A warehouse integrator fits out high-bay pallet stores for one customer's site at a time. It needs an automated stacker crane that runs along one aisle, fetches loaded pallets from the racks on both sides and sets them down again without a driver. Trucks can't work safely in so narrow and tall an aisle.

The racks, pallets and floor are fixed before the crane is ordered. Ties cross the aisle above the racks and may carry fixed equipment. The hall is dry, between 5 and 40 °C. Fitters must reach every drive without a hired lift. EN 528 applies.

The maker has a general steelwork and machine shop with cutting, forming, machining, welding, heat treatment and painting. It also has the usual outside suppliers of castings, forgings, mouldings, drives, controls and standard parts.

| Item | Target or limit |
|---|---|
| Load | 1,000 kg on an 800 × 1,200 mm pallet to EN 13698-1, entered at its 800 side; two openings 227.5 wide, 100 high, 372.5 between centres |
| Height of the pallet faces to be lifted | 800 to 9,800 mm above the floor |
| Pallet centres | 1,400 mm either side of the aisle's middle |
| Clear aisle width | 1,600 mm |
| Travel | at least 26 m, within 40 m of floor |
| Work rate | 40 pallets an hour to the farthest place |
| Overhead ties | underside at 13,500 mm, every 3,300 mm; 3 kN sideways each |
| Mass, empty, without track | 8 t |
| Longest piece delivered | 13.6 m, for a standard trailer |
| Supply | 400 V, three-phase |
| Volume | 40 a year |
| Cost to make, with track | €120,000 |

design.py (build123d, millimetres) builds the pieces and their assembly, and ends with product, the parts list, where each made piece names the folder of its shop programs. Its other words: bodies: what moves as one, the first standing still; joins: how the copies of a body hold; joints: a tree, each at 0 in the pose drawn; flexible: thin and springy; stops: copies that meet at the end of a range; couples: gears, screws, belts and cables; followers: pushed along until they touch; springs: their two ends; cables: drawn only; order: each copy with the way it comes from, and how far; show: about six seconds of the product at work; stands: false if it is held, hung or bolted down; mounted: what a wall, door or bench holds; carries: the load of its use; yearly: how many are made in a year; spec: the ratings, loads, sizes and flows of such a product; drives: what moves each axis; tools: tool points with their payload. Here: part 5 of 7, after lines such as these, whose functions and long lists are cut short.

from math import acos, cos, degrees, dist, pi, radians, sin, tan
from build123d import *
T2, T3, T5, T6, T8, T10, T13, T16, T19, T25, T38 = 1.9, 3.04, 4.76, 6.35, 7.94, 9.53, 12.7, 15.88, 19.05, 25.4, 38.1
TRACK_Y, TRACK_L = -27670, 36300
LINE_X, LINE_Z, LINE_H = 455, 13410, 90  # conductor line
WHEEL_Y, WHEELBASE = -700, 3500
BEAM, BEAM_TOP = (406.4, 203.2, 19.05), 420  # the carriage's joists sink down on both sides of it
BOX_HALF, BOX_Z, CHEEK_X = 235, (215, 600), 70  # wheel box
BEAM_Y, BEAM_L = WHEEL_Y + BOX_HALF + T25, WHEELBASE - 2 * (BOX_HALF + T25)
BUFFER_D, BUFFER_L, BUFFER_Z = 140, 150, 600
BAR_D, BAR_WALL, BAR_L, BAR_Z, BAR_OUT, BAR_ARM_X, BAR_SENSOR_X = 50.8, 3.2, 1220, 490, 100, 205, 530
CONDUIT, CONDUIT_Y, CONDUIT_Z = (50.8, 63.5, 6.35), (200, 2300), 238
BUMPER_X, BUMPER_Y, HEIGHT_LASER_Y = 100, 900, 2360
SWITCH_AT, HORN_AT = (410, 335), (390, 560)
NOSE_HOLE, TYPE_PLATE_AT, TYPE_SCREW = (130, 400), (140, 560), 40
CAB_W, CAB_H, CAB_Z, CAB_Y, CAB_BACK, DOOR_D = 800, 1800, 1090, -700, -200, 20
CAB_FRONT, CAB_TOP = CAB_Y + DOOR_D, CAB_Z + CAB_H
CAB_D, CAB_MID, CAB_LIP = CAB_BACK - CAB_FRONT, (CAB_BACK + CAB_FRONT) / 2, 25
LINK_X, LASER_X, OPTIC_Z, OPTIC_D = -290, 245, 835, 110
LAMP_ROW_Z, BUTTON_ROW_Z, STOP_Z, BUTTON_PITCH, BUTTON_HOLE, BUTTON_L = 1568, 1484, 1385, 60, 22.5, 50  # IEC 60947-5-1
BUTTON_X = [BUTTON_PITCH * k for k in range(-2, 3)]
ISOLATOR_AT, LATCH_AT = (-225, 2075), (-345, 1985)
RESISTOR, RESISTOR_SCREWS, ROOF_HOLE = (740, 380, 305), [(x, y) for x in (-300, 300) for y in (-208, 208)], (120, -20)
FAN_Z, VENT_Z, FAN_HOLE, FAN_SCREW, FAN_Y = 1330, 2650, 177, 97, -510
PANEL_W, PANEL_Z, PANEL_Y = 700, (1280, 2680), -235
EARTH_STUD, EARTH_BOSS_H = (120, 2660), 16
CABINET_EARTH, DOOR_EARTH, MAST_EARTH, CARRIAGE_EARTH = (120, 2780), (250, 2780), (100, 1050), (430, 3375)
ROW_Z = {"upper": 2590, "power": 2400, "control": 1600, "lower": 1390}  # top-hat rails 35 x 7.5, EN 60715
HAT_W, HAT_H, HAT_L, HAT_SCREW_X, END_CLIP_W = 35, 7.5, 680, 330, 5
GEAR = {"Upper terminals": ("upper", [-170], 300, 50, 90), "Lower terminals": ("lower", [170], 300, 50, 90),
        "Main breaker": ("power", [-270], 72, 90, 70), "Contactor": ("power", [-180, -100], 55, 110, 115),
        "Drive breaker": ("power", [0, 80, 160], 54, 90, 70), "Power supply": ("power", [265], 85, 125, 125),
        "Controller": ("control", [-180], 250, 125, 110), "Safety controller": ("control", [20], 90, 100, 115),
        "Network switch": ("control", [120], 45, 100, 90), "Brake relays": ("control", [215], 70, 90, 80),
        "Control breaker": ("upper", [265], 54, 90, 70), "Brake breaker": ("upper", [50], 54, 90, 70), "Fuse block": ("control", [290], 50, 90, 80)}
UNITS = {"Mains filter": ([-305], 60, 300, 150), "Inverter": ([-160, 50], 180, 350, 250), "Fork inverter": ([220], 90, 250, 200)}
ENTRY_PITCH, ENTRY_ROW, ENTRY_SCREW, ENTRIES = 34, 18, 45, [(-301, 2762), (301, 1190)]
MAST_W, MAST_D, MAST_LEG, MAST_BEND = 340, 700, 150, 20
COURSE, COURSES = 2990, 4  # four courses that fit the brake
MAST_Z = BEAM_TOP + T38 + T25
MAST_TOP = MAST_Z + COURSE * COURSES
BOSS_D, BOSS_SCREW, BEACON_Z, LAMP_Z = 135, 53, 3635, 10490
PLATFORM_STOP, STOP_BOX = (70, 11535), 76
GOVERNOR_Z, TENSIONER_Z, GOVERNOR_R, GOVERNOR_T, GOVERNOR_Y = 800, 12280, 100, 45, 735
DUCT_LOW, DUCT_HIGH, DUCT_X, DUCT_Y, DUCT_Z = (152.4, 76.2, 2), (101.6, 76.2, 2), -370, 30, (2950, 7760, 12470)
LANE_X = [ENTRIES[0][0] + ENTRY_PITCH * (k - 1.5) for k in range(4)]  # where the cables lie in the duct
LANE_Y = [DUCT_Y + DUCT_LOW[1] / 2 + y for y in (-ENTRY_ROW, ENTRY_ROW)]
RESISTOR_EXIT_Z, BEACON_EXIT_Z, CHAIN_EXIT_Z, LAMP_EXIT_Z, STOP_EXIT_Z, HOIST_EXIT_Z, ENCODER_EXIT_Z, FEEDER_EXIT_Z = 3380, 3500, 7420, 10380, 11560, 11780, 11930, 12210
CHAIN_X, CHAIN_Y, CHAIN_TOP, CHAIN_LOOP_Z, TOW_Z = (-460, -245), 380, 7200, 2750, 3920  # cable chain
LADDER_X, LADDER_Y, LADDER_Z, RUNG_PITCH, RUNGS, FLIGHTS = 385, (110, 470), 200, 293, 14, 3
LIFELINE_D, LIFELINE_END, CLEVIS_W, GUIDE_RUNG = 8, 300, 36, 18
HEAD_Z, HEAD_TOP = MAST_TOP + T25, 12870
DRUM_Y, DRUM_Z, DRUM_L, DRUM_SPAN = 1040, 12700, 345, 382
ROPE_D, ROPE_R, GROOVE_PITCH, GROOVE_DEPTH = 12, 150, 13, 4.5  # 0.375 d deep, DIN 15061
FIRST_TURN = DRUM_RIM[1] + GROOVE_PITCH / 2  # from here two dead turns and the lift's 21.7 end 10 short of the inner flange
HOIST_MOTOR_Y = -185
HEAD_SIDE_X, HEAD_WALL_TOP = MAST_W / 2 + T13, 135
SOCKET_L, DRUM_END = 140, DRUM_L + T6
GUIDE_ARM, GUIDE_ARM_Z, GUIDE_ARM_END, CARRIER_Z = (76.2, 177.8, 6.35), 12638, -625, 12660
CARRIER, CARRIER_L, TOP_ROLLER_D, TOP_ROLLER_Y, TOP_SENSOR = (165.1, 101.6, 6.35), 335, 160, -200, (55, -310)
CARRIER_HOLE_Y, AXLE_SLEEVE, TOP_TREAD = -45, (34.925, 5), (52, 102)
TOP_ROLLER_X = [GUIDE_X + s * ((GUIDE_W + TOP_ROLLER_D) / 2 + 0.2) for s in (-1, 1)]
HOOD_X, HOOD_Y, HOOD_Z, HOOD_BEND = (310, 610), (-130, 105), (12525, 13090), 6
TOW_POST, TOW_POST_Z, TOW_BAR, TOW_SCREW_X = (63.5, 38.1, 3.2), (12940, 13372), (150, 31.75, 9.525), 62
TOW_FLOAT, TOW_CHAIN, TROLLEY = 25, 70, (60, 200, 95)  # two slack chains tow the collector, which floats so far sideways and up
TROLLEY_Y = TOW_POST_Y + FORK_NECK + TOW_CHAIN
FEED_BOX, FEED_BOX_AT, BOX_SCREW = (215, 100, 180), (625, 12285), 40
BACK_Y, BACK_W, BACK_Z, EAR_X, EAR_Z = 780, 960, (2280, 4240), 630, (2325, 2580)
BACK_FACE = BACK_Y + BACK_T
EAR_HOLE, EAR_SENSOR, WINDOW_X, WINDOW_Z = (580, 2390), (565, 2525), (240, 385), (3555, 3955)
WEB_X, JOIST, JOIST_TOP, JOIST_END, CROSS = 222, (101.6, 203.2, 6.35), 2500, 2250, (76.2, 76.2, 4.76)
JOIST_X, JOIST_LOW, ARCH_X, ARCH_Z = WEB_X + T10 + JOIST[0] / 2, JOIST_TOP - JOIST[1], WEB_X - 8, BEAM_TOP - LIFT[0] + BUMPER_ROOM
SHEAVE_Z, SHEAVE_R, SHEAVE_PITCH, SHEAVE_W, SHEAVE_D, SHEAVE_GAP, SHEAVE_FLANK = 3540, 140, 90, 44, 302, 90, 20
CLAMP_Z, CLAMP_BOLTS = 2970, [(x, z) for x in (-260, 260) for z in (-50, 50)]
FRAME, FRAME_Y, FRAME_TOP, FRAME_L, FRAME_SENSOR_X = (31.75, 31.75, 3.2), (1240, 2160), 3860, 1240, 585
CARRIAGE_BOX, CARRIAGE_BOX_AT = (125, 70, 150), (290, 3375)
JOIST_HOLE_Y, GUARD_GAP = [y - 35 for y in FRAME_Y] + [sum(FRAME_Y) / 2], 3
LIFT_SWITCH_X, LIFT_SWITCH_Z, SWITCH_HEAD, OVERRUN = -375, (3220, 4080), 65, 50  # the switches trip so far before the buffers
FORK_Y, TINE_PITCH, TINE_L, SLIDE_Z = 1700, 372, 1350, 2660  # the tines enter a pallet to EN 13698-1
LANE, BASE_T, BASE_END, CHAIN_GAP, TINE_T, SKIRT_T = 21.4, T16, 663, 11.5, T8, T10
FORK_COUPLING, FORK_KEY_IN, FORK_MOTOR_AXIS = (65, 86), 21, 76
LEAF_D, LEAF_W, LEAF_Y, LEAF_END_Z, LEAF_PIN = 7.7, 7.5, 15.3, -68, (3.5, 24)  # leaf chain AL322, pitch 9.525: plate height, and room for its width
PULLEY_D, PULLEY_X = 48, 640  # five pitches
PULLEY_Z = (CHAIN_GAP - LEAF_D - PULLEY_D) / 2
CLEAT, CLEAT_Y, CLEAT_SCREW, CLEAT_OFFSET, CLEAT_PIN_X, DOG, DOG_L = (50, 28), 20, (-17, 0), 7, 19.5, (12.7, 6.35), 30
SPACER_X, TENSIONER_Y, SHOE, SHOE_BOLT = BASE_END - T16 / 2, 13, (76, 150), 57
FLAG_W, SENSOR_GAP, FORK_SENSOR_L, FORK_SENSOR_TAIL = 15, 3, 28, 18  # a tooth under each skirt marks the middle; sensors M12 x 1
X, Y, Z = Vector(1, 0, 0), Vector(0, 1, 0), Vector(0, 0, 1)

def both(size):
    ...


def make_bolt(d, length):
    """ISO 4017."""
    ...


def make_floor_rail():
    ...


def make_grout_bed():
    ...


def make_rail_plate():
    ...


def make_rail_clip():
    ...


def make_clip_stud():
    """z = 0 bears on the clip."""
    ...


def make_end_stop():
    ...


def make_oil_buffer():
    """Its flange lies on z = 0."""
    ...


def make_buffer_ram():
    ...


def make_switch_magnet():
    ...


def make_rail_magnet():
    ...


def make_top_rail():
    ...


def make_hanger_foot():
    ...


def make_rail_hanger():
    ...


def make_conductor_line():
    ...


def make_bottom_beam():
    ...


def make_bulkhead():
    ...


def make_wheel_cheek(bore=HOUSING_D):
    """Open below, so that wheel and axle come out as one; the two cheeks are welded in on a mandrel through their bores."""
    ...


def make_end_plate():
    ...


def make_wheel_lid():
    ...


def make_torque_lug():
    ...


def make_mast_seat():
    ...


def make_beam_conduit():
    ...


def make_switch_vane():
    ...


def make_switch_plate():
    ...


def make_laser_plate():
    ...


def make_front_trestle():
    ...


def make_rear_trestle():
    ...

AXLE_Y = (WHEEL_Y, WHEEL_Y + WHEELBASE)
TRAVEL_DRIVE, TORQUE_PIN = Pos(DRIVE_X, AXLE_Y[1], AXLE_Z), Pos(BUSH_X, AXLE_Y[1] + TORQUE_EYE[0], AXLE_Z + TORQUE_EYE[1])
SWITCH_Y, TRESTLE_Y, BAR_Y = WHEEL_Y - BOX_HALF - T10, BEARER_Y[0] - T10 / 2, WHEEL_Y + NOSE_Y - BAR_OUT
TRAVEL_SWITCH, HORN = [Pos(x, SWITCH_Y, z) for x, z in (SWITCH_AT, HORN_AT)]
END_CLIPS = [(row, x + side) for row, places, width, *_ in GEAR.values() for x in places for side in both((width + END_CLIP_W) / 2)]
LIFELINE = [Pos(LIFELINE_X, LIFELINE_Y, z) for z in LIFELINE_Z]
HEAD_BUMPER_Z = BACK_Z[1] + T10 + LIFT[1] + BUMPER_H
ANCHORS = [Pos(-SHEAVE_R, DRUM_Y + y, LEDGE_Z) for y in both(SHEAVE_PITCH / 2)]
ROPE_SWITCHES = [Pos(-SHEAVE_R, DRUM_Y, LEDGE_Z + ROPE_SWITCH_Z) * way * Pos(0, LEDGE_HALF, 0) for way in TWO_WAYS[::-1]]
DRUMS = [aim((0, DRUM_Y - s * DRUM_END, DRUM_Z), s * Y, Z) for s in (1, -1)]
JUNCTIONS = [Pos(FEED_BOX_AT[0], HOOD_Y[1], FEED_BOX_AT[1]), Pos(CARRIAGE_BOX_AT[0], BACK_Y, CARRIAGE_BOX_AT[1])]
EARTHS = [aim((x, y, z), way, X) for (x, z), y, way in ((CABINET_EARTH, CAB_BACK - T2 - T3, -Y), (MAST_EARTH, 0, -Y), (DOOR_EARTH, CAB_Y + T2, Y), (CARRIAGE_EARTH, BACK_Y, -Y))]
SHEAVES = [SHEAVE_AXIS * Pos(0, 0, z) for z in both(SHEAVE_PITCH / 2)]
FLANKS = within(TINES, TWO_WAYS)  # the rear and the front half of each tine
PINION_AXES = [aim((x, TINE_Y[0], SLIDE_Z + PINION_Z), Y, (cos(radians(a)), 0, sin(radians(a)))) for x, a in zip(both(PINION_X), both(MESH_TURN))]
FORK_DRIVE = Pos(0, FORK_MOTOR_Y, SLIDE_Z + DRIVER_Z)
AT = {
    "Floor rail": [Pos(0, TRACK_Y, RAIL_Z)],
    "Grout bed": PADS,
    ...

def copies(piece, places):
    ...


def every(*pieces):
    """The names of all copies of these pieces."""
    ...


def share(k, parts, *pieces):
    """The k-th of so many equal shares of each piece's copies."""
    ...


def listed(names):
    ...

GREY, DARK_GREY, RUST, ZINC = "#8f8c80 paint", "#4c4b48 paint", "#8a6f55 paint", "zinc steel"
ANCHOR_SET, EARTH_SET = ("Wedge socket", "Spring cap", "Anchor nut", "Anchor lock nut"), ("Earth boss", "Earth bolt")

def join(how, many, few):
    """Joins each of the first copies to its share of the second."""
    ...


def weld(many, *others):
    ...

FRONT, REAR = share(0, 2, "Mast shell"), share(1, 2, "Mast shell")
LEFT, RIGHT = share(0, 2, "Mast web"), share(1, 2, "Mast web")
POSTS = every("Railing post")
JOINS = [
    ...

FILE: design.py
    *weld("Roller carrier", "Guide arm", "Carrier cap", "Axle sleeve"), *weld(every("Collector arm", "Tow post", "Box plate", "Bracket lid"), "Collector bracket"),
    *weld("Anchor cheek", "Head side-1", "Anchor ledge"), *weld("Drum guard", "Head side"), *weld("Tow bar", "Tow post"),
    *weld("Drum disc", every("Right drum", "Left drum")), *weld("Drum flange", every("Right drum", "Left drum")), *join("snap", "Tube grommet", every("Roller carrier") + ["Joist-2"] * 3),
    *join("press", "Flange unit inner", "Drum shaft"),  # these rings slide on, and are locked by their own two set screws
    # cabinet
    *weld("Plinth side", "Plinth rail-1", "Plinth rail-2"), *weld(every("Cabinet side", "Hinge side", "Cabinet back"), "Cabinet floor", "Cabinet roof"),
    *weld(every("Cabinet side", "Hinge side", "Panel boss"), "Cabinet back"), *weld("Door sill", every("Cabinet floor", "Cabinet roof")),
    *weld("Earth boss", ["Cabinet back-1", FRONT[0], "Door-1", "Carriage back-1"]),
    *join("glue", every("Cabinet side", "Hinge side", "Door sill"), "Door gasket"), *join("snap", "Roof grommet", "Cabinet roof"),
    *[pair for name, (row, *_) in GEAR.items() for pair in join("snap", name, f"Hat rail-{list(ROW_Z).index(row) + 1}")],
    *join("clamp", "End clip", [f"Hat rail-{list(ROW_Z).index(row) + 1}" for row, _ in END_CLIPS]),
    # lift carriage and forks
    *weld(every("Carriage web", "Joist", "Striker pad", "Chain arm"), "Carriage back"), *weld(every("Cross tube")[1:], "Carriage back"),
    *weld("Carriage web", "Joist", "Striker pad", *every("Cross tube", "Sheave plate", "Rope guard")), *weld(every("Joist", "Laser target"), "Motor plate"),
    *weld("Joist", "Joist tie", share(0, 2, "Tine pad"), share(1, 2, "Tine pad")), *weld("Roller jaw", "Roller lug", "Jaw flange"), *weld("Frame post", "Joist", every("Frame bar") * 2),
    *join("press", "Sheave bearing outer", "Sheave"), *join("press", "Cleat pin", "Chain cleat"), *weld("Sensor shelf", every("Fork base")[::3]),
    *join("press", "Oval unit inner", every("Pinion shaft", "Fork shaft") * 2),  # these rings slide on, and are locked by their own two set screws
    *[pair for k in range(2) for pair in weld(share(k, 2, "Fork shoe", "Base spacer"), *share(k, 2, "Fork base"))],
    *weld("Slide track", "Track web"),  # four seams, laid in turn about the middle, so that the beam stays straight
    *weld(every("Slide track")[::2], "Slide web"), *weld(every("Slide track")[1::2], every("Stop dog")[::2]),
    *weld(every("Stop dog")[1::2], "Slide web"), *weld("Tine skirt", "Tine plate"),
]


# ======== Order of assembly
def put(names, way=None, travel=80):
    return {"put": listed(names), **({"from": list(way), "travel": travel} if way else {})}


def steer(names, *moves):
    """Comes in by several straight moves, listed from its place outward."""
    return {"put": listed(names), "path": [list(move) for move in moves]}


def singly(names, way, travel=80):
    return [put(name, way, travel) for name in listed(names)]


def axially(*pieces):
    """Each copy comes in along its own axis."""
    return [put(name, at.z_axis.direction, 40) for piece in pieces for name, at in zip(every(piece), AT[piece])]


def opposed(way, *pieces, travel=80):
    """The first half of the copies comes in from against way, the second half from along it."""
    return [put(share(k, 2, *pieces), s * way, travel) for k, s in enumerate((-1, 1))]


def group(name, *steps):
    return {"group": name, "steps": list(steps)}


def axle_box(k, way):
    cover = f"Bearing cover-{k + 1}" if k < 3 else "@seal cover"
    return [put(f"@housing {k + 1}", way, 350), put(share(k, 4, "Wheel bearing inner", "Wheel bearing outer"), way, 350), put(f"Cover shim-{k + 1}", way, 350),
            put(cover, way, 350), put(share(k, 4, "Cover bolt", "Grease nipple"), way, 55)]


def nose(k, way):
    bar = [put("Bar arm", way), put("Crossbar", X, BAR_L), *opposed(X, "Bar plug")] if k == 0 else []
    return group(f"nose {k + 1}", put(f"Nose plate-{k + 1}"), put(f"Roller shelf-{k + 1}", way), *bar, put(share(k, 2, "Rail roller stud", "Rail roller"), -Z),
                 put(share(k, 2, "Rail roller nut"), Z, 40), put(f"Rail sensor-{k + 1}", Z, 30), put(share(k, 2, "Sweeper", "Travel buffer"), way), put(share(k, 2, "Sweeper screw"), way))


def roller_bracket(k, inward):
    face, side = (share(k, 6, "Lift roller stud", "Lift roller"), share(k, 6, "Lift roller nut")), (share(8 + k, 12, "Lift roller stud", "Lift roller"), share(8 + k, 12, "Lift roller nut"))
    return group(f"jaw {k + 1}", put(f"Roller jaw-{k + 1}"), put(f"Jaw flange-{k + 1}", Y), put(f"Roller lug-{k + 1}", Z),
                 put(face[0], inward, 55), put(face[1], -inward, 30), put(side[0], -Y, 55), put(side[1], Y, 30))


def tine_groups(k):
    def flanks(piece, way):
        return [put(share(2 * k + side, 4, piece), s * way, 40) for side, s in enumerate((1, -1))]

    n, (rear, front), dogs = k + 1, share(k, 2, "Fork base"), share(k, 2, "Stop dog")
    sides = [(2 * k + 1, 1), (2 * k + 2, -1)]
    return [
        *[group(f"tensioner {m}", put(f"Chain tensioner-{m}"), put(f"Tensioner lock nut-{m}", -s * X, 40)) for m, s in sides],
        *[group(f"cleat {m}", put(f"Chain cleat-{m}"), put(f"Cleat pin-{m}", -s * Y, 30)) for m, s in sides],
        group(f"fork base {n}", put(rear), put(share(k, 2, "Base spacer"), -Y), put(front, -Y), put(share(k, 2, "Fork shoe"), -Z), put(f"Sensor shelf-{n}", Z),
              put(f"Fork sensor-{2 * n}", Z, 25), *flanks("Base shim", Y), *flanks("Base roller", Y), *flanks("Base pin", Y),
              *[put(f"@tensioner {m}", s * X, 40) for m, s in sides], *flanks("Tensioner nut", -X)),
        group(f"rack {n}", put(f"Rack-{n}"), *flanks("Chain pulley", Y)),
        *[group(f"track {m}", put(f"Track web-{m}"), put(f"Slide track-{2 * m - 1}", Z), put(f"Slide track-{2 * m}", -Z)) for m, _ in sides],
        group(f"middle slide {n}", put(f"Slide web-{n}"), *[put(f"@track {m}", s * Y) for m, s in sides], put(dogs[::2], -Z), put(dogs[1::2], Z),
              put(f"@rack {n}", -Z), put(share(k, 2, "Rack screw"), Z)),
        group(f"top slide {n}", put(f"Tine plate-{n}"), put(share(k, 2, "Tine skirt"), -Z), *flanks("Tine shim", -Y), *flanks("Tine roller", -Y), *flanks("Tine pin", -Y)),
    ]


LOW_JAW_BOLTS = ["Jaw bolt-3", "Jaw bolt-9"]  # between the webs, under the cross tube
ORDER = [
    # track
    put(every("Grout bed", "Switch magnet")),  # the grout is poured under the plates once the rail is levelled, and the sleeves go on into the floor
    put("Rail plate", Z), put("Floor rail", Z), put(every("Rail clip", "Rail magnet"), Z), put("Clip stud", Z),
    # bottom carriage
    *[group(f"wheel set {k + 1}", put(axle), put(f"Wheel key-{k + 1}", Z), put(f"Wheel-{k + 1}", X, 450)) for k, axle in enumerate(("Idler axle", "Drive axle"))],
    group("travel drive", put(every("Travel motor", "Travel motor output")), put("Torque arm", -X), put("Torque bush", -X), put("Drive bolt", -X, 45)),
    *[group(f"housing {k + 1}", put(f"Bearing housing-{k + 1}"), put(f"Hub seal-{k + 1}", way)) for k, way in enumerate((-X, X) * 2)],
    group("seal cover", put("Seal cover"), put("Cover seal", X)),
    nose(0, -Y), nose(1, Y),
    group("bottom carriage", put("Bottom beam"), *opposed(Y, "Bulkhead"), *opposed(Y, "Wheel cheek"), *opposed(Y, "End plate"), put(every("Wheel lid", "Mast seat", "Rear trestle"), Z, 200),
          put(every("Torque lug", "Beam conduit", "Switch plate"), X), put(every("Switch vane", "Laser plate"), -X), put("Front trestle", Z), put("Bearer", Z), put("Bearer tie", Z),
          *singly(["@wheel set 1", "@wheel set 2"], -Z, 400), *[step for k, way in enumerate((-X, X) * 2) for step in axle_box(k, way)],
          put("Drive key", Z, 20), put("@travel drive", X, 150), put("Axle bolt", X, 160), put("Torque bolt", X),
          put("@nose 1", -Y), put("@nose 2", Y), *opposed(Y, "Nose bolt", travel=45), put("Rail hook", -Z, 200), *opposed(Y, "Hook bolt"), put("Bar photocell", -Z),
          put(["Travel switch-1", "Horn-1", "Data link-1", "Ranging laser-1"], -Y, 30), put("Switch screw", -Y, 60), put(every("Optic screw")[:4], Y, 25),
          put(["Ranging laser-2"] + every("Lift buffer")[:2], Z), put(every("Optic screw")[4:], -Z, 25), put("Rubber mount", Z),
          *[steer(every("Mount nut")[k::2], Z * -25, X * x) for k, x in enumerate(both(200))]),
    put("@bottom carriage", Y, TRACK_Y + TRACK_L - BAR_Y + BUFFER_L), *opposed(Y, "End stop", travel=950),
    *opposed(-Y, "Oil buffer", "Buffer ram", travel=460), *opposed(-Y, "Buffer bolt", travel=250),
    # mast
    *[group(f"course {k + 1}", put(FRONT[k]), put(share(k, COURSES, "Diaphragm"), Y, 200), put(REAR[k], Y, 200), put(LEFT[k], -X), put(RIGHT[k], X)) for k in range(COURSES)],
    *[group(f"flight {k + 1}", put(f"Ladder stile-{k + 1}"), put(share(k, FLIGHTS, "Ladder rung"), Y), put(f"Ladder stile-{k + 1 + FLIGHTS}", Y)) for k in range(FLIGHTS)],
    *[group(f"lift rail {k + 1}", put(f"Lift rail-{2 * k + 1}"), put(f"Lift rail-{2 * k + 2}", Z)) for k in range(2)],
    group("duct", put("Lower duct"), put("Upper duct", Z), put("Duct reducer", X), put("Duct fishplate", -Y), put("Fishplate screw", -Y), *axially("Small grommet", "Large grommet")),
    group("mast", put("Mast foot"), *[put(f"@course {k + 1}", Z) for k in range(COURSES)], put("Mast cap", Z), *opposed(X, "Foot gusset", "Platform arm"),
          put("@lift rail 1", -X), put("@lift rail 2", X), put(every("Mast pad", "Stay bar") + every("Mast boss")[:3] + ["Earth boss-2"], -Y), put(every("Mast boss")[3:], Y), put("Cabinet stay", -Y),
          put(every("Duct strap", "Trough rib", "Magnet arm"), -X), *singly("Chain trough", -X, 350), put("Chain bracket", Y), put(every("Ladder standoff", "Lifeline bracket"), X)),
    put("@mast", Z), put("Dowel", Z), put("Earth bolt-2", -Y), *[steer(share(k, 2, "Foot bolt"), Z * 240, X * x) for k, x in enumerate(both(500))],
    # lift carriage with its forks
    *tine_groups(0), *tine_groups(1),
    *[group(f"sheave {k + 1}", put(f"Sheave-{k + 1}"), put(share(k, 2, "Sheave bearing outer", "Sheave bearing inner"), Y), put(f"Circlip-{k + 1}", Y)) for k in range(2)],
    *[group(f"pinion shaft {k + 1}", put(f"Pinion shaft-{k + 1}"), put(every("Gear key")[2 * k:2 * k + 2], at.x_axis.direction)) for k, at in enumerate(PINION_AXES)],
    group("sheaves", put("Sheave spacer-1"), *singly(["@sheave 1", "Sheave spacer-2", "Sheave spacer-3", "@sheave 2", "Sheave spacer-4"], Y)),
    group("gear train", put("Fork gear-5"), put(["Fork gear-2", "Fork gear-4"], Y)),
    group("fork shaft", put("Fork shaft"), put("Gear key-5", X)),
    group("fork motor", put(every("Fork motor", "Fork motor shaft")), put("Gear key-7", X)),
    *[roller_bracket(k, inward) for k, inward in enumerate((X, X, -X, -X))],
    group("lift carriage", put("Carriage back"), put("Carriage web", Y), put(every("Cross tube", "Sheave plate", "Rope guard"), Y, 500), put("Joist", Y, 500), put("Joist tie", Y, 150),
          put("Motor plate", Y), put("Laser target", Y), put(every("Tine pad", "Frame post", "Striker pad"), Z), put("Frame bar", Z), put(["Chain arm-1", "Earth boss-4"], -Y),
          put("@sheaves", Z, 400), put("Sheave pin", Y, 250), put("Keeper", Z), put("Keeper bolt", -Y, 25),
          put(every("Safety gear", "Carriage box"), -Y), *[steer(share(k, 2, "Safety gear bolt"), Y * 45, X * x) for k, x in enumerate(both(450))],
          steer("Carriage box screw", Y * 45, X * 450), put("Load photocell", -Z), *opposed(Y, "Rack photocell"), put(share(1, 2, "Tube grommet"), Z), put("Earth bolt-4", -Y),
          *singly(["@fork base 1", "@fork base 2"], Z, 200), put("Shoe bolt", Z, 30), *singly(["@middle slide 1", "@middle slide 2"], X, TINE_L),
          put(["Fork gear-1", "Fork gear-3"], -Z, 200), put("@gear train", -Z, 200), *singly(["@pinion shaft 1", "@pinion shaft 2"], Y, 530),
          put("@fork shaft", Y, 460), put(share(0, 2, "Oval unit", "Oval unit inner"), -Y, 42), put(share(1, 2, "Oval unit", "Oval unit inner"), Y, 280), *opposed(Y, "Oval unit bolt", travel=36),
          put("Gear key-6", X, 20), put("Fork coupling", Y, 120), put("@fork motor", Y), *[steer(share(k, 2, "Fork motor bolt"), Y * -30, Z * -z) for k, z in enumerate(both(500))],
          *axially("Gear screw"), steer("Fork sensor-1", Z * 20, Y * 60), steer("Fork sensor-3", Z * 20, Y * -60),
          put(every("Stop screw")[::2], Y, 20), put(every("Stop screw")[1::2], -Y, 20),
          *singly(["@top slide 1", "@top slide 2"], X, TINE_L), *[put(f"@cleat {k + 1}", way) for k, way in enumerate((-X, X) * 2)], put("Cleat screw", Z)),
    put("@lift carriage", Z, HEAD_Z - BACK_Z[0]), *[put(f"@jaw {k + 1}", way, 400) for k, way in enumerate((-X, -X, X, X))],
    steer(LOW_JAW_BOLTS, Y * 35, Z * -500), *singly([name for name in every("Jaw bolt") if name not in LOW_JAW_BOLTS], Y, 35),
    put(every("Governor", "Governor tensioner"), Y), put("Governor screw", Y),
    put("Lift switch", -X, 400), steer("Lift switch screw", Y * -60, X * -400), put("Lift magnet", Z), put("Magnet screw", Z),
    # ladder, duct, fittings and platform
    *[put(f"@flight {k + 1}", X) for k in range(FLIGHTS)], put("Ladder bolt", -Y, 40), put("@duct", -X, 250), put("Duct screw", Y, 25),
    put(every("Lifeline tensioner", "Lifeline absorber", "Lifeline guide"), X), put("Lifeline bolt", -Y), put("Lifeline nut", Y, 30),
    put(every("Lifting bracket", "Beacon", "Work lamp", "Platform stop"), -Y), put(every("Bracket bolt", "Lamp screw"), -Y, 25),
    group("gate spring", put("Gate spring"), put("Spring screw", -Z, 30), put("Spring nut", Z, 20)),
    group("gate", put("Gate stile-1"), put("Gate rail", -Y), put("Gate stile-2", -Y), put("Spring lug-2", -Z), put(every("Gate hinge", "Gate hinge leaf"), X)),
    group("platform", put("Platform floor"), put("Step nosing", Y), put(POSTS, Z), put("Rear toe board", Z), put(every("Front knee rail", "Rear knee rail"), Z, 550), put(every("Side knee rail", "Short knee rail"), Z, 550),
          put("Front handrail", Z), put(every("Side handrail", "Short handrail"), Z), put("Rear handrail", Z), put("Spring lug-1", -X), put("@gate", -X), put("@gate spring", -Z, 20)),
    put("@platform", -Y, 600), put("Platform bolt", Z),
    # head and hoist
    *[group(f"drum {k + 1}", put(drum), put(f"Drum disc-{2 * k + 1}", way, 100), put(f"Drum disc-{2 * k + 2}", -way), put(f"Drum flange-{2 * k + 1}", way), put(f"Drum flange-{2 * k + 2}", -way))
      for k, (drum, way) in enumerate((("Right drum", -Y), ("Left drum", Y)))],
    group("drum shaft", put("Drum shaft"), put(every("Hoist key")[3:], Z)),
    group("line shaft", put("Line shaft"), put(every("Hoist key")[:2], Z)),
    group("head", put("Head base"), put(["Gearbox wall-1", "Bearing wall-1"], Z), *opposed(X, "Head side"), put("Bearing wall-2", Y), *opposed(X, "Buffer ledge"),
          *opposed(-X, "Drum guard"), put("Anchor cheek", -Z), put("Anchor ledge", -Z),
          put("Guide arm", -X), put("Roller carrier", -Y), put("Carrier cap", -Y), put("Axle sleeve", Z, 110),
          put("Collector arm", X), put("Collector bracket", X), put(every("Tow post", "Box plate"), Y, 300), put("Bracket lid", Z, 300), put("Tow bar", Z),
          *singly(["@drum 1", "@drum 2"], Z, 400), put("@drum shaft", Y, 1000), *opposed(Y, "Drum sleeve", travel=250), *opposed(Y, "Flange unit", "Flange unit inner", travel=180),
          *opposed(Y, "Flange unit bolt"), put("Hoist key-3", Z), put("Coupling", -Y, 110), put("@line shaft", -Y, 520), put("Coupling screw", -X, 30),
          put(every("Hoist motor", "Hoist motor output"), -Y, 300), put("Hoist bolt", Y), *axially("Rope clamp", "Rope clamp bolt"),
          put("Anchor spring", -X, 110), put(every("Wedge socket") + every("Lift buffer")[2:], -Z, 220), put("Spring cap", Z), put("Anchor nut", Z), put("Anchor lock nut", Z),
          put(every("Rope switch", "Switch plunger"), -X, 110), *opposed(-Y, "Rope switch screw", travel=58), put(share(0, 2, "Tube grommet"), -Z),
          put(every("Top roller axle", "Top roller"), Z, 130), put("Top roller nut", -Z), put("Top sensor", Z), put("Top photocell", -X), put("Feed box", -Y), put("Feed box screw", Y)),
    group("top rail", put("Top rail"), put("Hanger foot", Z), put("Rail hanger", Z)),
    put("@head", Z, 1000), put("Head bolt", Z), put("@top rail", Z, 200), put("Conductor line", Z), put("Collector", Y, TRACK_Y + TRACK_L - TROLLEY_Y + 10),
    steer("Tow fork", Z * -70, Y * 60), put("Collector screw", -Z, 25),
    # cabinet
    group("plinth", put("Plinth rail-1"), put("Plinth side", Y), put("Plinth rail-2", Y)),
    group("cabinet", put("Cabinet floor"), put("Cabinet back", Z), put("Cabinet side", -X), put("Hinge side", X), put("Cabinet roof", Z), put(every("Panel boss") + ["Earth boss-1"], -Y, 500),
          put("Door sill", -Y), put("Door gasket", -Y), put("Cable entry", Y), put("Entry screw", Y), put(every("Entry nut") + ["Earth bolt-1"], -Y),
          put("Roof grommet", Z), put("Braking resistor", Z), put("Resistor screw", Z), put("Resistor nut", -Z, 20)),
    group("panel", put("Mounting panel"), put(every("Hat rail", *UNITS), -Y), put(every("Hat rail screw", "Unit screw", "Earth screw"), -Y), put("Earth nut", Y), put(every(*GEAR), -Y),
          put("End clip", -Y, 130)),
    group("door", put("Door"), *singly(share(2, 4, *EARTH_SET), Y), put("Stop disc", -Y),
          put(every("White lamp", "Red lamp", "Push button", "Reset button", "Stop button", "Isolator"), -Y),
          put(every("Latch body", "Latch handle"), -Y), put("Ring nut", Y), put("Latch cam", Y), put("Cam washer", Y), put("Cam screw", Y)),
    put("@plinth", Z), put("Mount bolt", Z, 20), put("@cabinet", -Y, 600), put("Floor bolt", Z, 20), *opposed(X, "Stay washer"), put("Stay screw", -Z, 20),
    put("@panel", -Y, 600), put("Panel bolt", -Y, 20), put(every("Type plate", "Nose strip", "End plate screw", "Trestle cover"), -Y, 20), put("Trestle bolt", -Y, 20), put("Type plate screw", -Y, 20), put("Filter fan", -X, 110), put("Outlet filter", X), *opposed(X, "Filter screw"),
    steer("@door", X * 20, Y * -100), put(every("Door hinge", "Door hinge leaf"), X), put(every("Hinge screw", "Leaf screw"), X),
]


# ======== Ropes, chains and cables; the ties that hold them every 300, and their grips at the top of the duct, are left out
FEEDER, MOTOR_LEAD, HYBRID, CORES, SIGNAL, SENSOR_LEAD, BEND = 22, 18, 16, 9, 8, 4.5, 4  # diameters; a bend's radius in diameters


def cable(d, finish, *runs):
    return {"d": d, "finish": finish, "through": [point for run in runs for point in run]}


def on(body, *points, frame=Location()):
    """Points of a cable on one body: x, y, z and its heading there."""
    plane = Plane(frame)
    return [[body, list(plane.from_local_coords(p[:3])), list((plane.from_local_coords(p[3]) - plane.origin).normalized())] for p in points]


def run(body, radius, *corners):
    """Straight runs from corner to corner, with a bend of this radius at each."""
    points = [Vector(corner) for corner in corners]
    ways = [(b - a).normalized() for a, b in zip(points, points[1:])]
    marks = [(*points[0], ways[0])]
    for corner, before, after in zip(points[1:], ways, ways[1:]):
        lead = radius * tan(radians(before.get_angle(after)) / 2)
        marks += [(*(corner - before * lead), before), (*(corner + after * lead), after)] * (lead > 0.1)
    return on(body, *marks, (*points[-1], ways[-1]))


def lead(d, *corners, body="crane", finish="#b4b2ac plastic"):
    return cable(d, finish, run(body, BEND * d, *corners))


def hoist_rope(k):
    """From its clamps round the drum, down round the carriage's sheave and up to the sprung anchor."""
    hand, turns = (1, -1)[k], 6.25
    angles = [pi / 4 * n for n in range(int(8 * turns) + 1)]
    wound = [(ROPE_R * cos(a), hand * ROPE_R * sin(a), FIRST_TURN + GROOVE_PITCH * a / (2 * pi), Vector(-sin(a), hand * cos(a), 0)) for a in angles]
    leaves = DRUM_Y - hand * (DRUM_END - FIRST_TURN - GROOVE_PITCH * turns)
    bight = [(SHEAVE_R * cos(a), SHEAVE_R * sin(a), 0, Vector(-sin(a), cos(a), 0)) for a in angles[2:7]]
    return cable(ROPE_D, "steel", on("drum", *wound, frame=DRUMS[k]), on("crane", (ROPE_R, leaves, DRUM_Z - ROPE_R, -Z)),
                 on("carriage", *bight, frame=SHEAVES[k]), on(("near anchor", "far anchor")[k], (0, 0, -SOCKET_L, Z), frame=ANCHORS[k]))


def leaf_chain(k):
    """From the base round a pulley in the middle slide back to the top slide."""
    tine, r = ("near", "far")[k // 2], CHAIN_GAP / 2 - PULLEY_Z
    return cable(LEAF_D, "blackened steel", on("carriage", (50 - SPACER_X, TENSIONER_Y, LEAF_END_Z, X), frame=FLANKS[k]),
                 on(f"{tine} middle slide", (PULLEY_X, LEAF_Y, PULLEY_Z - r, X), (PULLEY_X + r, LEAF_Y, PULLEY_Z, Z), (PULLEY_X, LEAF_Y, PULLEY_Z + r, -X), frame=FLANKS[k]),
                 on(f"{tine} top slide", (CLEAT_PIN_X + LEAF_PIN[0] / 2 - PULLEY_X, LEAF_Y, PULLEY_Z + r, -X), frame=FLANKS[k]))


def tow_chain(end, way):
    """From the tow fork, with a little slack, to one end of the collector."""
    z = TOW_POST_Z[1] - T8 / 2
    return cable(5, ZINC, on("crane", (LINE_X, end - way * TOW_CHAIN, z, (0, way, -0.5)), (LINE_X, end - way * TOW_CHAIN / 2, z - 12, way * Y)), on("collector", (LINE_X, end, z, (0, way, 0.5))))


def collector_feed():
    """A free loop from the collector, then under the lid to the feed box."""
    y = TROLLEY_Y + TROLLEY[1] - 30
    return cable(FEEDER, "#b4b2ac plastic", on("collector", (LINE_X, y, LINE_Z - TROLLEY[2], -Z)), on("crane", (LINE_X, y + 90, HOOD_Z[1] - 20, -Z)),
                 run("crane", BEND * FEEDER, (LINE_X, 130, HOOD_Z[0] + 260), (LINE_X, 130, HOOD_Z[0] + 170), (570, FEED_Y, HOOD_Z[0] + 40), (570, FEED_Y, FEED_TOP)))


def governor_rope():
    def round_wheel(z, side):
        return [(side * GOVERNOR_R * cos(a), GOVERNOR_Y, z + side * GOVERNOR_R * sin(a), Vector(-sin(a), 0, cos(a)) * side) for a in [pi / 4 * k for k in range(5)]]

    return cable(8, "steel", on("carriage", (GOVERNOR_R, GOVERNOR_Y, CLAMP_Z + 10, Z)), on("crane", *round_wheel(TENSIONER_Z, 1), *round_wheel(GOVERNOR_Z, -1)),
                 on("carriage", (GOVERNOR_R, GOVERNOR_Y, CLAMP_Z - 10, Z)))


def terminal(copy, side, x=0, out=35):
    """A point on the top (1) or the underside (-1) of a device in the cabinet, so far out from the panel."""
    name, k = copy.rsplit("-", 1)
    return AT[name][int(k) - 1].position + Vector(x, 0 if name in GEAR else -HAT_H, side * {**GEAR, **UNITS}[name][-2] / 2) - Y * out


def wire(d, a, b, out, level, *channel):
    """Joins two terminals at one level, or by way of a channel at an x down to a second level."""
    a, b = terminal(*a, out=out), terminal(*b, out=out)
    way = [(channel[0], a.Y, level), (channel[0], a.Y, channel[1]), (b.X, a.Y, channel[1])] if channel else [(b.X, a.Y, level)]
    return lead(d, a, (a.X, a.Y, level), *way, b, finish="black plastic" if d > SIGNAL else "#24508f plastic")


def door_wire(d, start, out, level, hang, *corners):
    """From a terminal to the hinge side, and in a hanging loop over to the door."""
    a, x, y = terminal(*start, out=out), CAB_W / 2 - 25, CAB_FRONT + 60 + out
    z = corners[0][2]
    return cable(d, "black plastic", run("crane", BEND * d, a, (a.X, a.Y, level), (x, a.Y, level), (x, y, level), (x, y, hang + 60)),
                 on("crane", (x - 25, y - 45, hang, (-1, -2, 0))), run("door", BEND * d, (x - 45 - out, DOOR_WIRE_Y, hang + 80), (x - 45 - out, DOOR_WIRE_Y, z), *corners))


def cabinet_earth():
    a, lug = terminal("Upper terminals-1", 1, 115, 15), EARTH_LUGS[0]
    return lead(SIGNAL, a, (a.X, a.Y, lug.Z), lug - X * 60, lug - X * 7, finish=GREEN)


def door_earth():
    a, lug, x = terminal("Upper terminals-1", 1, 100, 60), EARTH_LUGS[2], CAB_W / 2 - 45
    return cable(SENSOR_LEAD, GREEN, run("crane", BEND * SENSOR_LEAD, a, (a.X, a.Y, lug.Z), (x, a.Y, lug.Z), (x, CAB_FRONT + 100, lug.Z), (x, CAB_FRONT + 100, lug.Z - 110)),
                 on("crane", (x - 15, CAB_FRONT + 55, lug.Z - 170, (-1, -2, 0))), run("door", BEND * SENSOR_LEAD, lug + (70, 0, -90), lug + X * 70, lug + X * 7))


def up_duct(lane, row, shift=0):
    """From the upper terminals through the cabinet's back into a lane of the duct."""
    x, y, z, inside = LANE_X[lane] + shift, LANE_Y[row], ENTRIES[0][1] + ENTRY_ROW * (1 - 2 * row), PANEL_Y - 72 + 30 * row
    return [(x + 50, inside, terminal("Upper terminals-1", 1).Z), (x, inside, z), (x, y, z)]


def out_below(lane, row, y, shift=0):
    """From the lower terminals through the cabinet's back, as far as y."""
    x, z, inside = ENTRIES[1][0] + ENTRY_PITCH * (lane - 1.5) + shift, ENTRIES[1][1] + ENTRY_ROW * (1 - 2 * row), PANEL_Y - 42 - 30 * row
    return [(x - 50, inside, terminal("Lower terminals-1", -1).Z), (x, inside, z), (x, y, z)]


def mast_lead(d, lane, row, top, *corners, shift=0):
    way = up_duct(lane, row, shift)
    return lead(d, *way, (*way[-1][:2], top), *corners)


def base_lead(d, lane, row, y, level, *corners, shift=0):
    way = out_below(lane, row, y, shift)
    return lead(d, *way, (*way[-1][:2], level), *corners)


def hanging_loop():
    """The cable chain, from its bracket on the mast to the arm on the carriage."""
    r = (CHAIN_X[1] - CHAIN_X[0]) / 2
    return on("crane", (CHAIN_X[1], CHAIN_Y, CHAIN_TOP, -Z), (CHAIN_X[1], CHAIN_Y, CHAIN_LOOP_Z + r, -Z), (CHAIN_X[1] - r, CHAIN_Y, CHAIN_LOOP_Z, -X), (CHAIN_X[0], CHAIN_Y, CHAIN_LOOP_Z + r, Z))


def carriage_feed():
    top, under, face, level = CHAIN_EXIT_Z + 18, TOW_Z - FRAME[1], BACK_Y - 12, CARRIAGE_BOX_AT[1] + 45
    return cable(HYBRID, "black plastic", run("crane", BEND * HYBRID, *up_duct(3, 1), (LANE_X[3], LANE_Y[1], top), (CHAIN_X[1], CHAIN_Y, top), (CHAIN_X[1], CHAIN_Y, CHAIN_TOP + 50)), hanging_loop(),
                 run("carriage", BEND * HYBRID, (CHAIN_X[0], CHAIN_Y, under - 100), (CHAIN_X[0], CHAIN_Y, under), (CHAIN_X[0], face, under), (CHAIN_X[0], face, level), (BOX_SIDE_X, face, level)))


def joist_lead(d, x, y, level, *corners):
    """Through the right joist, and up the carriage's face to its terminal box."""
    return lead(d, *corners, (x, y, level), (x, y, BOX_FLOOR_Z), body="carriage", finish="black plastic")


def load_sensor_lead(k, at):
    """Along the frame's bar and post into the joist."""
    side, level, z = at.X / abs(at.X), JOIST_TOP - 55 - 8 * k, FRAME_TOP - 5
    x, y, hole = JOIST_X + 3 * side, at.Y - FRAME[0] / 2 - 3, JOIST_HOLE_Y[k // 2]
    return joist_lead(SENSOR_LEAD, JOIST_X + 10 + 6 * k, BACK_Y - 16, level, (at.X - 30 * side, at.Y - 6, z), (at.X - 55 * side, at.Y - 6, z), (at.X - 110 * side, y, z),
                      (x, y, z), (x, y, JOIST_TOP + 120), (x, hole, JOIST_TOP + 30), (x, hole, level))


def top_sensor_lead(shift, carrier, *corners):
    """From the duct's mouth into a roller carrier."""
    x = TOP_ROLLER_X[carrier] + shift
    return mast_lead(SENSOR_LEAD, 2, 1, DUCT_Z[2] + 40 + shift, (x, CARRIER_HOLE_Y, DUCT_Z[2] + 40 + shift), (x, CARRIER_HOLE_Y, CARRIER_Z - 10), *corners, shift=shift)


def rope_switch_lead(shift, at):
    """From the duct's mouth along the head's side, over the buffer ledge."""
    x, level, end = -HEAD_SIDE_X - 22 + shift, HEAD_BUMPER_Z + 60, (at * Pos(0, -22, 30)).position
    return mast_lead(SENSOR_LEAD, 0, 1, DUCT_Z[2] + 40, (x, LANE_Y[1] + 150, level), (x, end.Y, level), (x, end.Y, end.Z), end - X * 32, shift=shift)


def fork_sensor_lead(k, at):
    """Under the pinion shaft into the joist."""
    x, y, z, level = JOIST_X + 2.5 * (-1) ** k, JOIST_HOLE_Y[2] + 2.5 * (-1) ** (k // 2 + 1), JOIST_TOP + 21, JOIST_TOP - 87 - 6 * k
    return joist_lead(SENSOR_LEAD, JOIST_X + 10 + 6 * k, BACK_Y - 8, level, at - Z * FORK_SENSOR_TAIL, (at.X, at.Y, z), (at.X, y, z), (x, y, z), (x, y, level))


DOOR_WIRE_Y, BARREL = CAB_Y + BUTTON_L - 8, 11
BOX_SIDE_X, BOX_FLOOR_Z = CARRIAGE_BOX_AT[0] - CARRIAGE_BOX[0] / 2 + 2, CARRIAGE_BOX_AT[1] - CARRIAGE_BOX[2] / 2 + 2
FEED_Y, FEED_TOP = HOOD_Y[1] - FEED_BOX[1] / 2, FEED_BOX_AT[1] + FEED_BOX[2] / 2 - 2
CONDUIT_X, BEAM_SIDE_X, FORK_MOTOR_AT = (BEAM[0] + CONDUIT[0]) / 2, -BEAM[0] / 2 - 3, FORK_DRIVE.position + Y * FORK_MOTOR_AXIS
GREEN, LUG = "#7fa52a plastic", EARTH_BOSS_H + 4
EARTH_LUGS = [(at * Pos(0, 0, LUG)).position for at in EARTHS]
NEAR_SENSOR, FAR_SENSOR = [at.position + Z * 125 for at in AT["Rail sensor"]]

# Supply rails:
#   400 V three-phase and earth, 63 A: conductor line, collector, feed box, feeder (4 x 16 mm2), isolator, main breaker, two safety contactors, filter, drive breakers.
#   400 V to the brakes, 6 A: brake breaker, behind both contactors, then the three brake relays.
#   24 V, 20 A: power supply, fed ahead of the contactors by the 6 A control breaker. Four fuses feed the two controllers, with fan, sensors and lamps, the network switch and the relays.
#   Earth: from the feeder's terminals to a screw each on panel, cabinet, door and mast; to the carriage and the motors by a core of their cables.
# Drivers and inputs:
#   hoist motor, 29 A (52 A peak): Inverter-1, 4 x 6 mm2 with brake and protector pairs, up the duct; its encoder has its own cable to that inverter's terminals.
#   travel motor, 29 A (52 A peak): Inverter-2, the same two cables, through the beam's conduit.
#   fork motor, 2.6 A (4 A peak): fork inverter, the hybrid cable in the chain to the carriage box, then motor and encoder cables through the joist.
#   brakes: the safety controller works the relays' coils; the relays feed the pairs in the motor cables, hoist and fork at the upper terminals, travel at the lower.
#   braking resistor: both choppers, through the roof.
#   lasers and data link: network switch, top sensors, buttons, lamps, horn, beacon, fan: controller; those on the carriage by the field bus in its box.
#   safety controller, which drops both contactors, the inverters' torque and the brakes: the door's stop button; by the upper terminals the platform's stop button, rope and
#   lift switches, fork sensors (on cores of their own in the hybrid cable) and resistor thermostat; by the lower terminals rail sensors, travel and governor switches.
#   It checks the travel encoder's speed at each rail magnet. Unless both middle sensors see their tines it bars travel, and allows the lift only its creep stroke.
CABLES = [
    hoist_rope(0), hoist_rope(1), governor_rope(), *[leaf_chain(k) for k in range(4)], tow_chain(TROLLEY_Y, 1), tow_chain(TROLLEY_Y + TROLLEY[1], -1),
    # supply
    collector_feed(),
    mast_lead(FEEDER, 0, 0, FEEDER_EXIT_Z - 200, (LANE_X[1], 60, FEEDER_EXIT_Z - 110), (LANE_X[1], 60, FEEDER_EXIT_Z - 30), (LANE_X[1], -50, FEEDER_EXIT_Z + 80), (-200, -15, MAST_TOP), (120, -15, MAST_TOP),
              (260, -170, MAST_TOP + 20), (490, -190, MAST_TOP + 105), (610, -190, MAST_TOP + 40), (650, FEED_Y, FEED_TOP + 85), (650, FEED_Y, FEED_TOP)),
    # up the mast
    mast_lead(MOTOR_LEAD, 1, 0, HOIST_EXIT_Z + 23, (LANE_X[1], -70, HOIST_EXIT_Z + 23), (-140, -300, HOIST_EXIT_Z + 23), (-110, -335, HOIST_EXIT_Z - 130), (85, -335, HOIST_EXIT_Z - 130), (85, -335, DRUM_Z - 600)),
    mast_lead(SIGNAL, 1, 1, ENCODER_EXIT_Z, (LANE_X[1], HOIST_MOTOR_Y, ENCODER_EXIT_Z), (-40, HOIST_MOTOR_Y, DRUM_Z - 788)),
    mast_lead(SIGNAL, 2, 0, LAMP_EXIT_Z + 3, (LANE_X[2], -40, LAMP_EXIT_Z + 3), (0, -40, LAMP_EXIT_Z + 3), (0, -40, LAMP_Z - 25)),
    mast_lead(SIGNAL, 3, 0, BEACON_EXIT_Z + 3, (LANE_X[3], -38, BEACON_EXIT_Z + 3), (-130, -38, BEACON_Z), (-44, -38, BEACON_Z)),
    mast_lead(SENSOR_LEAD, 0, 1, RESISTOR_EXIT_Z - 100, (LANE_X[0], sum(LANE_Y) / 2, RESISTOR_EXIT_Z), (DUCT_X - 40, sum(LANE_Y) / 2, RESISTOR_EXIT_Z), (DUCT_X - 100, 0, RESISTOR_EXIT_Z - 100),
              (DUCT_X - 80, -100, CAB_TOP + 280), (DUCT_X + 30, CAB_MID + RESISTOR[1] / 2 - 4, CAB_TOP + 250), shift=-6),
    *[rope_switch_lead(shift, at) for shift, at in zip((6, 0), ROPE_SWITCHES)],
    *[top_sensor_lead(shift, k, (at.position.X, TOP_ROLLER_Y, CARRIER_Z - 10), (at.position.X, TOP_SENSOR[1], CARRIER_Z - 10), at.position - Z * 20) for k, (shift, at) in enumerate(zip((0, 6), AT["Top sensor"]))],
    top_sensor_lead(-6, 0, (TOP_ROLLER_X[0] - 40, TOP_SENSOR[1], CARRIER_Z - 10), AT["Top photocell"][0].position + X * 12),

    mast_lead(SENSOR_LEAD, 2, 0, STOP_EXIT_Z - 200, (LANE_X[2], LANE_Y[0], STOP_EXIT_Z - 100),
              *[(x, y, STOP_EXIT_Z) for x, y in ((LANE_X[2], LANE_Y[0]), (LANE_X[2], -4), (-70, -4), (-20, -45), (PLATFORM_STOP[0] - STOP_BOX / 2, -45))], shift=-8),
    lead(LIFELINE_D, LIFELINE[0].position + Z * LIFELINE_END, LIFELINE[1].position - Z * LIFELINE_END, finish="steel"),  # fall-arrest rope
    # on the lift carriage
    lead(SIGNAL, JUNCTIONS[1].position + (CARRIAGE_BOX[0] / 2 - 2, -LUG, 0), EARTH_LUGS[3] - X * 7, body="carriage", finish=GREEN),
    carriage_feed(), cable(36, "black plastic", hanging_loop(), on("carriage", (CHAIN_X[0], CHAIN_Y, TOW_Z - FRAME[1] / 2, Z))),
    *[joist_lead(d, x, BACK_Y - y, level, FORK_MOTOR_AT + (out, 0, z), (x, FORK_MOTOR_AT.Y, FORK_MOTOR_AT.Z + z), (x, FORK_MOTOR_AT.Y, level))
      for d, x, y, level, out, z in ((12, JOIST_X + 16, 55, JOIST_TOP - 120, 130, 200), (SIGNAL, JOIST_X + 32, 38, JOIST_TOP - 150, 32, 432))],
    *[load_sensor_lead(k, at.position) for k, at in enumerate(AT["Load photocell"])],
    *[fork_sensor_lead(k, at.position) for k, at in enumerate(AT["Fork sensor"])],
    joist_lead(SENSOR_LEAD, JOIST_X + 52, BACK_Y - 25, EAR_SENSOR[1], (EAR_SENSOR[0], BACK_FACE - 12, EAR_SENSOR[1]), (EAR_SENSOR[0], BACK_Y - 25, EAR_SENSOR[1])),
    *[lead(SENSOR_LEAD, *way, (BOX_SIDE_X, *way[-1][1:]), body="carriage", finish="black plastic") for way in (
        [(x, BACK_Y - 8, z) for x, z in ((-EAR_SENSOR[0], EAR_SENSOR[1] + 15), (-EAR_SENSOR[0], EAR_Z[1] - 10), (-440, EAR_Z[1] - 10), (-440, CARRIAGE_BOX_AT[1] - 20))],
        [(LIFT_SWITCH_X, BACK_Y - 22, z) for z in (LIFT_SWITCH_Z[0] + 55, CARRIAGE_BOX_AT[1])],
        [(LIFT_SWITCH_X, BACK_Y - 30, z) for z in (LIFT_SWITCH_Z[1] - 100, CARRIAGE_BOX_AT[1] + 15)])],
    # on the bottom carriage
    base_lead(MOTOR_LEAD, 0, 0, -105, 850, (CONDUIT_X, -105, 700), (CONDUIT_X, -105, CONDUIT_Z + 8), (CONDUIT_X, CONDUIT_Y[1] + 170, CONDUIT_Z + 8),
              TRAVEL_DRIVE.position + (70, -300, 510), TRAVEL_DRIVE.position + (70, -198, 510)),
    base_lead(SIGNAL, 1, 0, -135, 580, (CONDUIT_X, -135, 480), (CONDUIT_X, -135, CONDUIT_Z - 14), (CONDUIT_X, CONDUIT_Y[1] + 205, CONDUIT_Z - 14),
              *[TRAVEL_DRIVE.position + p for p in ((-20, -295, 330), (20, -150, 450), (20, -150, 895), (99, -37, 895))]),
    *[base_lead(SENSOR_LEAD, 0, 1, -168, z, (x, -190, z), (x, TRESTLE_Y - 30, z), (x, TRESTLE_Y - 30, OPTIC_Z - 65), shift=shift) for x, z, shift in ((LINK_X, 735, -4), (LASER_X + 50, 720, 4))],
    base_lead(SENSOR_LEAD, 1, 1, -160, 690, (BEAM_SIDE_X, -160, 690), (BEAM_SIDE_X, -160, 350),
              *[(BEAM_SIDE_X - x, HEIGHT_LASER_Y + y, 350) for x, y in ((0, 110), (50, 110), (50, 70))], shift=-4),
    base_lead(SENSOR_LEAD, 1, 1, -152, 670, (BEAM_SIDE_X, -152, 670), (BEAM_SIDE_X, -152, 365), (BEAM_SIDE_X, BEAM_Y + BEAM_L - 30, 365), (BEAM_SIDE_X, BEAM_Y + BEAM_L - 30, BOX_Z[1] + 15),
              (BEAM_SIDE_X, AXLE_Y[1], BOX_Z[1] + 15), (-NOSE_HOLE[0], AXLE_Y[1] + BOX_HALF - 40, NOSE_HOLE[1]), (-NOSE_HOLE[0], FAR_SENSOR.Y, NOSE_HOLE[1]), (FAR_SENSOR.X, FAR_SENSOR.Y, NOSE_HOLE[1]), FAR_SENSOR, shift=4),
    base_lead(SENSOR_LEAD, 2, 1, -168, 640, (210, WHEEL_Y, 640), (NOSE_HOLE[0], WHEEL_Y - BOX_HALF + 40, NOSE_HOLE[1]), (NOSE_HOLE[0], NEAR_SENSOR.Y, NOSE_HOLE[1]), (NEAR_SENSOR.X, NEAR_SENSOR.Y, NOSE_HOLE[1]), NEAR_SENSOR),
    base_lead(SENSOR_LEAD, 3, 1, -168, 660, (HORN_AT[0], SWITCH_Y - 22, 660), HORN.position + (0, -22, 56), shift=-6),
    base_lead(SENSOR_LEAD, 3, 1, -168, 640, *[TRAVEL_SWITCH.position + p for p in ((70, 40, 110), (120, -22, 60), (110, -22, -65), (60, -22, -65))]),
    base_lead(SENSOR_LEAD, 3, 1, -168, 620, (BAR_SENSOR_X, SWITCH_Y + 50, BAR_Z - 35), (BAR_SENSOR_X, BAR_Y + 15, BAR_Z - 35), shift=6),
    base_lead(SENSOR_LEAD, 3, 0, -70, MAST_Z + 4.4, *[(x, y, MAST_Z + 4.4) for x, y in ((MAST_W / 2 + 4.4, -70), (MAST_W / 2 + 4.4, MAST_D + 20), (0, MAST_D + 20))],
              (0, MAST_D + 20, GOVERNOR_Z - GOVERNOR_R - 15)),
    {**base_lead(SIGNAL, 2, 0, -LUG, MAST_EARTH[1], EARTH_LUGS[1] + X * 7), "finish": GREEN},
    # in the cabinet: 400 V
    door_wire(CORES, ("Upper terminals-1", -1, -120), 20, 2520, 1950, (ISOLATOR_AT[0], DOOR_WIRE_Y, ISOLATOR_AT[1] + 60), (ISOLATOR_AT[0], DOOR_WIRE_Y, ISOLATOR_AT[1] + BARREL)),
    door_wire(CORES, ("Main breaker-1", 1), 45, 2500, 1900, (ISOLATOR_AT[0] + BARREL, DOOR_WIRE_Y, ISOLATOR_AT[1])),
    wire(CORES, ("Main breaker-1", -1), ("Contactor-1", -1), 45, 2300), wire(CORES, ("Contactor-1", 1), ("Contactor-2", 1), 80, 2500),
    wire(CORES, ("Contactor-2", -1), ("Mains filter-1", 1), 80, 2280), wire(CORES, ("Mains filter-1", 1), ("Drive breaker-1", -1, -15), 45, 2260),
    *[wire(CORES, (f"Drive breaker-{k}", -1), (f"Drive breaker-{k + 1}", -1), 60 - 15 * k, 2310) for k in (1, 2)],
    *[wire(CORES, (f"Drive breaker-{k + 1}", -1, 15), (unit, 1, x), 12, 2215) for k, (unit, x) in enumerate((("Inverter-1", 0), ("Inverter-2", -30), ("Fork inverter-1", 35)))],
    wire(CORES, ("Inverter-1", -1, -60), ("Upper terminals-1", -1, -90), 60, 1755, -355, 2520), wire(CORES, ("Inverter-2", -1, 60), ("Lower terminals-1", 1, 60), 45, 1755, 350, 1460),
    wire(CORES, ("Fork inverter-1", -1), ("Upper terminals-1", -1, 120), 65, 1810, 345, 2525),
    wire(SIGNAL, ("Main breaker-1", -1, -20), ("Control breaker-1", 1, 15), 32, 2240, 205, 2680),
    lead(SIGNAL, terminal("Control breaker-1", -1, out=32), terminal("Power supply-1", 1, out=32), finish="black plastic"),
    wire(SIGNAL, ("Contactor-2", -1, 15), ("Brake breaker-1", -1, -15), 28, 2290, -42, 2485), wire(SIGNAL, ("Brake breaker-1", -1, 15), ("Brake relays-1", 1, 25), 20, 2490, 317, 1685),
    wire(SIGNAL, ("Brake relays-1", 1, -22), ("Upper terminals-1", -1, 90), 62, 1705, 364, 2510),
    *[lead(CORES, at, at + Z * 80, (ROOF_HOLE[0] + x, CAB_MID + ROOF_HOLE[1], 2450), (ROOF_HOLE[0] + x, CAB_MID + ROOF_HOLE[1], CAB_TOP + 20), finish="black plastic")
      for at, x in ((terminal("Inverter-1", 1, out=200), -10), (terminal("Inverter-2", 1, out=200), 10))],
    # in the cabinet: protective earth
    lead(SIGNAL, terminal("Upper terminals-1", 1, 130, 15), (-40, PANEL_Y - HAT_H - 15, EARTH_STUD[1]), (EARTH_STUD[0] - 6, PANEL_Y - 5, EARTH_STUD[1]), finish=GREEN),
    cabinet_earth(), door_earth(),
    # in the cabinet: 24 V and signals
    wire(SENSOR_LEAD, ("Power supply-1", -1, 20), ("Fuse block-1", 1), 54, 2290, 328, 1690),
    *[wire(SENSOR_LEAD, ("Fuse block-1", 1), (unit, 1), 10 + 8 * k, 1720) for k, unit in enumerate(every("Controller", "Safety controller", "Network switch", "Brake relays"))],
    *[wire(SENSOR_LEAD, ("Network switch-1", 1, 12), (unit, -1), 55 + 8 * k, 1740) for k, unit in enumerate(every("Inverter", "Fork inverter"))],
    *[wire(SENSOR_LEAD, ("Safety controller-1", 1, -30), (unit, -1, 20), 80 + 8 * k, 1700) for k, unit in enumerate(every("Inverter", "Fork inverter"))],
    *[wire(SENSOR_LEAD, ("Safety controller-1", 1, 30), (unit, -1, -18), 63 + 8 * k, 1680, -55, 2310) for k, unit in enumerate(every("Contactor"))],
    wire(SENSOR_LEAD, ("Controller-1", 1, 100), ("Network switch-1", 1, -12), 50, 1690),
    *[wire(SIGNAL, (unit, -1), ("Lower terminals-1", 1, x), 12 + 14 * k, 1490) for k, (unit, x) in enumerate(zip(every("Controller", "Safety controller", "Network switch", "Brake relays"), (-130, -70, 30, 130)))],
    wire(SIGNAL, ("Controller-1", 1, -100), ("Upper terminals-1", -1, -60), 35, 1710, -368, 2525),
    wire(SIGNAL, ("Safety controller-1", 1, -15), ("Upper terminals-1", -1, -30), 48, 1730, -380, 2505),
    wire(SENSOR_LEAD, ("Safety controller-1", -1, 15), ("Brake relays-1", -1, -22), 62, 1515),
    wire(SIGNAL, ("Inverter-1", -1, -30), ("Upper terminals-1", -1, -105), 72, 1765, -343, 2495), wire(SIGNAL, ("Inverter-2", -1, 75), ("Lower terminals-1", 1, 90), 70, 1765, 376, 1475),
    wire(SIGNAL, ("Fork inverter-1", -1, 35), ("Upper terminals-1", -1, 135), 74, 1795, 378, 2478),
    lead(SENSOR_LEAD, terminal("Controller-1", -1, -110, 80), (-290, PANEL_Y - HAT_H - 80, FAN_Z + 150), (-CAB_W / 2 + 60, FAN_Y, FAN_Z + 150), (-CAB_W / 2 + 60, FAN_Y, FAN_Z + (FAN_HOLE - 3) / 2)),
    *[door_wire(SENSOR_LEAD, start, out, 1590 - out, z - 170, (x + BARREL, DOOR_WIRE_Y, z)) for start, out, x, z in (
        (("Controller-1", -1, 80), 75, BUTTON_X[-1], LAMP_ROW_Z), (("Controller-1", -1, 100), 85, BUTTON_X[-1], BUTTON_ROW_Z), (("Safety controller-1", -1, 30), 95, 0, STOP_Z))],
    *[lead(SENSOR_LEAD, (x + BARREL, DOOR_WIRE_Y, z), (x + BUTTON_PITCH - BARREL, DOOR_WIRE_Y, z), body="door", finish="black plastic") for x in BUTTON_X[:-1] for z in (LAMP_ROW_Z, BUTTON_ROW_Z)],
]


if __name__ == "__main__":
    assembly = Compound(children=[
        *copies(make_floor_rail(), AT["Floor rail"]),  # Floor rail
        *copies(make_grout_bed(), AT["Grout bed"]),  # Grout bed
        *copies(make_rail_plate(), AT["Rail plate"]),  # Rail plate
        *copies(make_rail_clip(), AT["Rail clip"]),  # Rail clip
        *copies(make_clip_stud(), AT["Clip stud"]),  # Clip stud
        *copies(make_end_stop(), AT["End stop"]),  # End stop
        *copies(make_oil_buffer(), AT["Oil buffer"]),  # Oil buffer
        *copies(make_buffer_ram(), AT["Buffer ram"]),  # Buffer ram
        *copies(make_bolt(16, 45), AT["Buffer bolt"]),  # Buffer bolt
        *copies(make_switch_magnet(), AT["Switch magnet"]),  # Switch magnet
        *copies(make_rail_magnet(), AT["Rail magnet"]),  # Rail magnet
        *copies(make_top_rail(), AT["Top rail"]),  # Top rail
        *copies(make_hanger_foot(), AT["Hanger foot"]),  # Hanger foot
        *copies(make_rail_hanger(), AT["Rail hanger"]),  # Rail hanger
        *copies(make_conductor_line(), AT["Conductor line"]),  # Conductor line
        *copies(make_bottom_beam(), AT["Bottom beam"]),  # Bottom beam
        *copies(make_bulkhead(), AT["Bulkhead"]),  # Bulkhead
        *copies(make_wheel_cheek(), AT["Wheel cheek"]),  # Wheel cheek
        *copies(make_end_plate(), AT["End plate"]),  # End plate
        *copies(make_wheel_lid(), AT["Wheel lid"]),  # Wheel lid
        *copies(make_torque_lug(), AT["Torque lug"]),  # Torque lug
        *copies(make_mast_seat(), AT["Mast seat"]),  # Mast seat
        *copies(make_beam_conduit(), AT["Beam conduit"]),  # Beam conduit
        *copies(make_switch_vane(), AT["Switch vane"]),  # Switch vane
        *copies(make_switch_plate(), AT["Switch plate"]),  # Switch plate
        *copies(make_laser_plate(), AT["Laser plate"]),  # Laser plate
        *copies(make_front_trestle(), AT["Front trestle"]),  # Front trestle
        *copies(make_rear_trestle(), AT["Rear trestle"]),  # Rear trestle
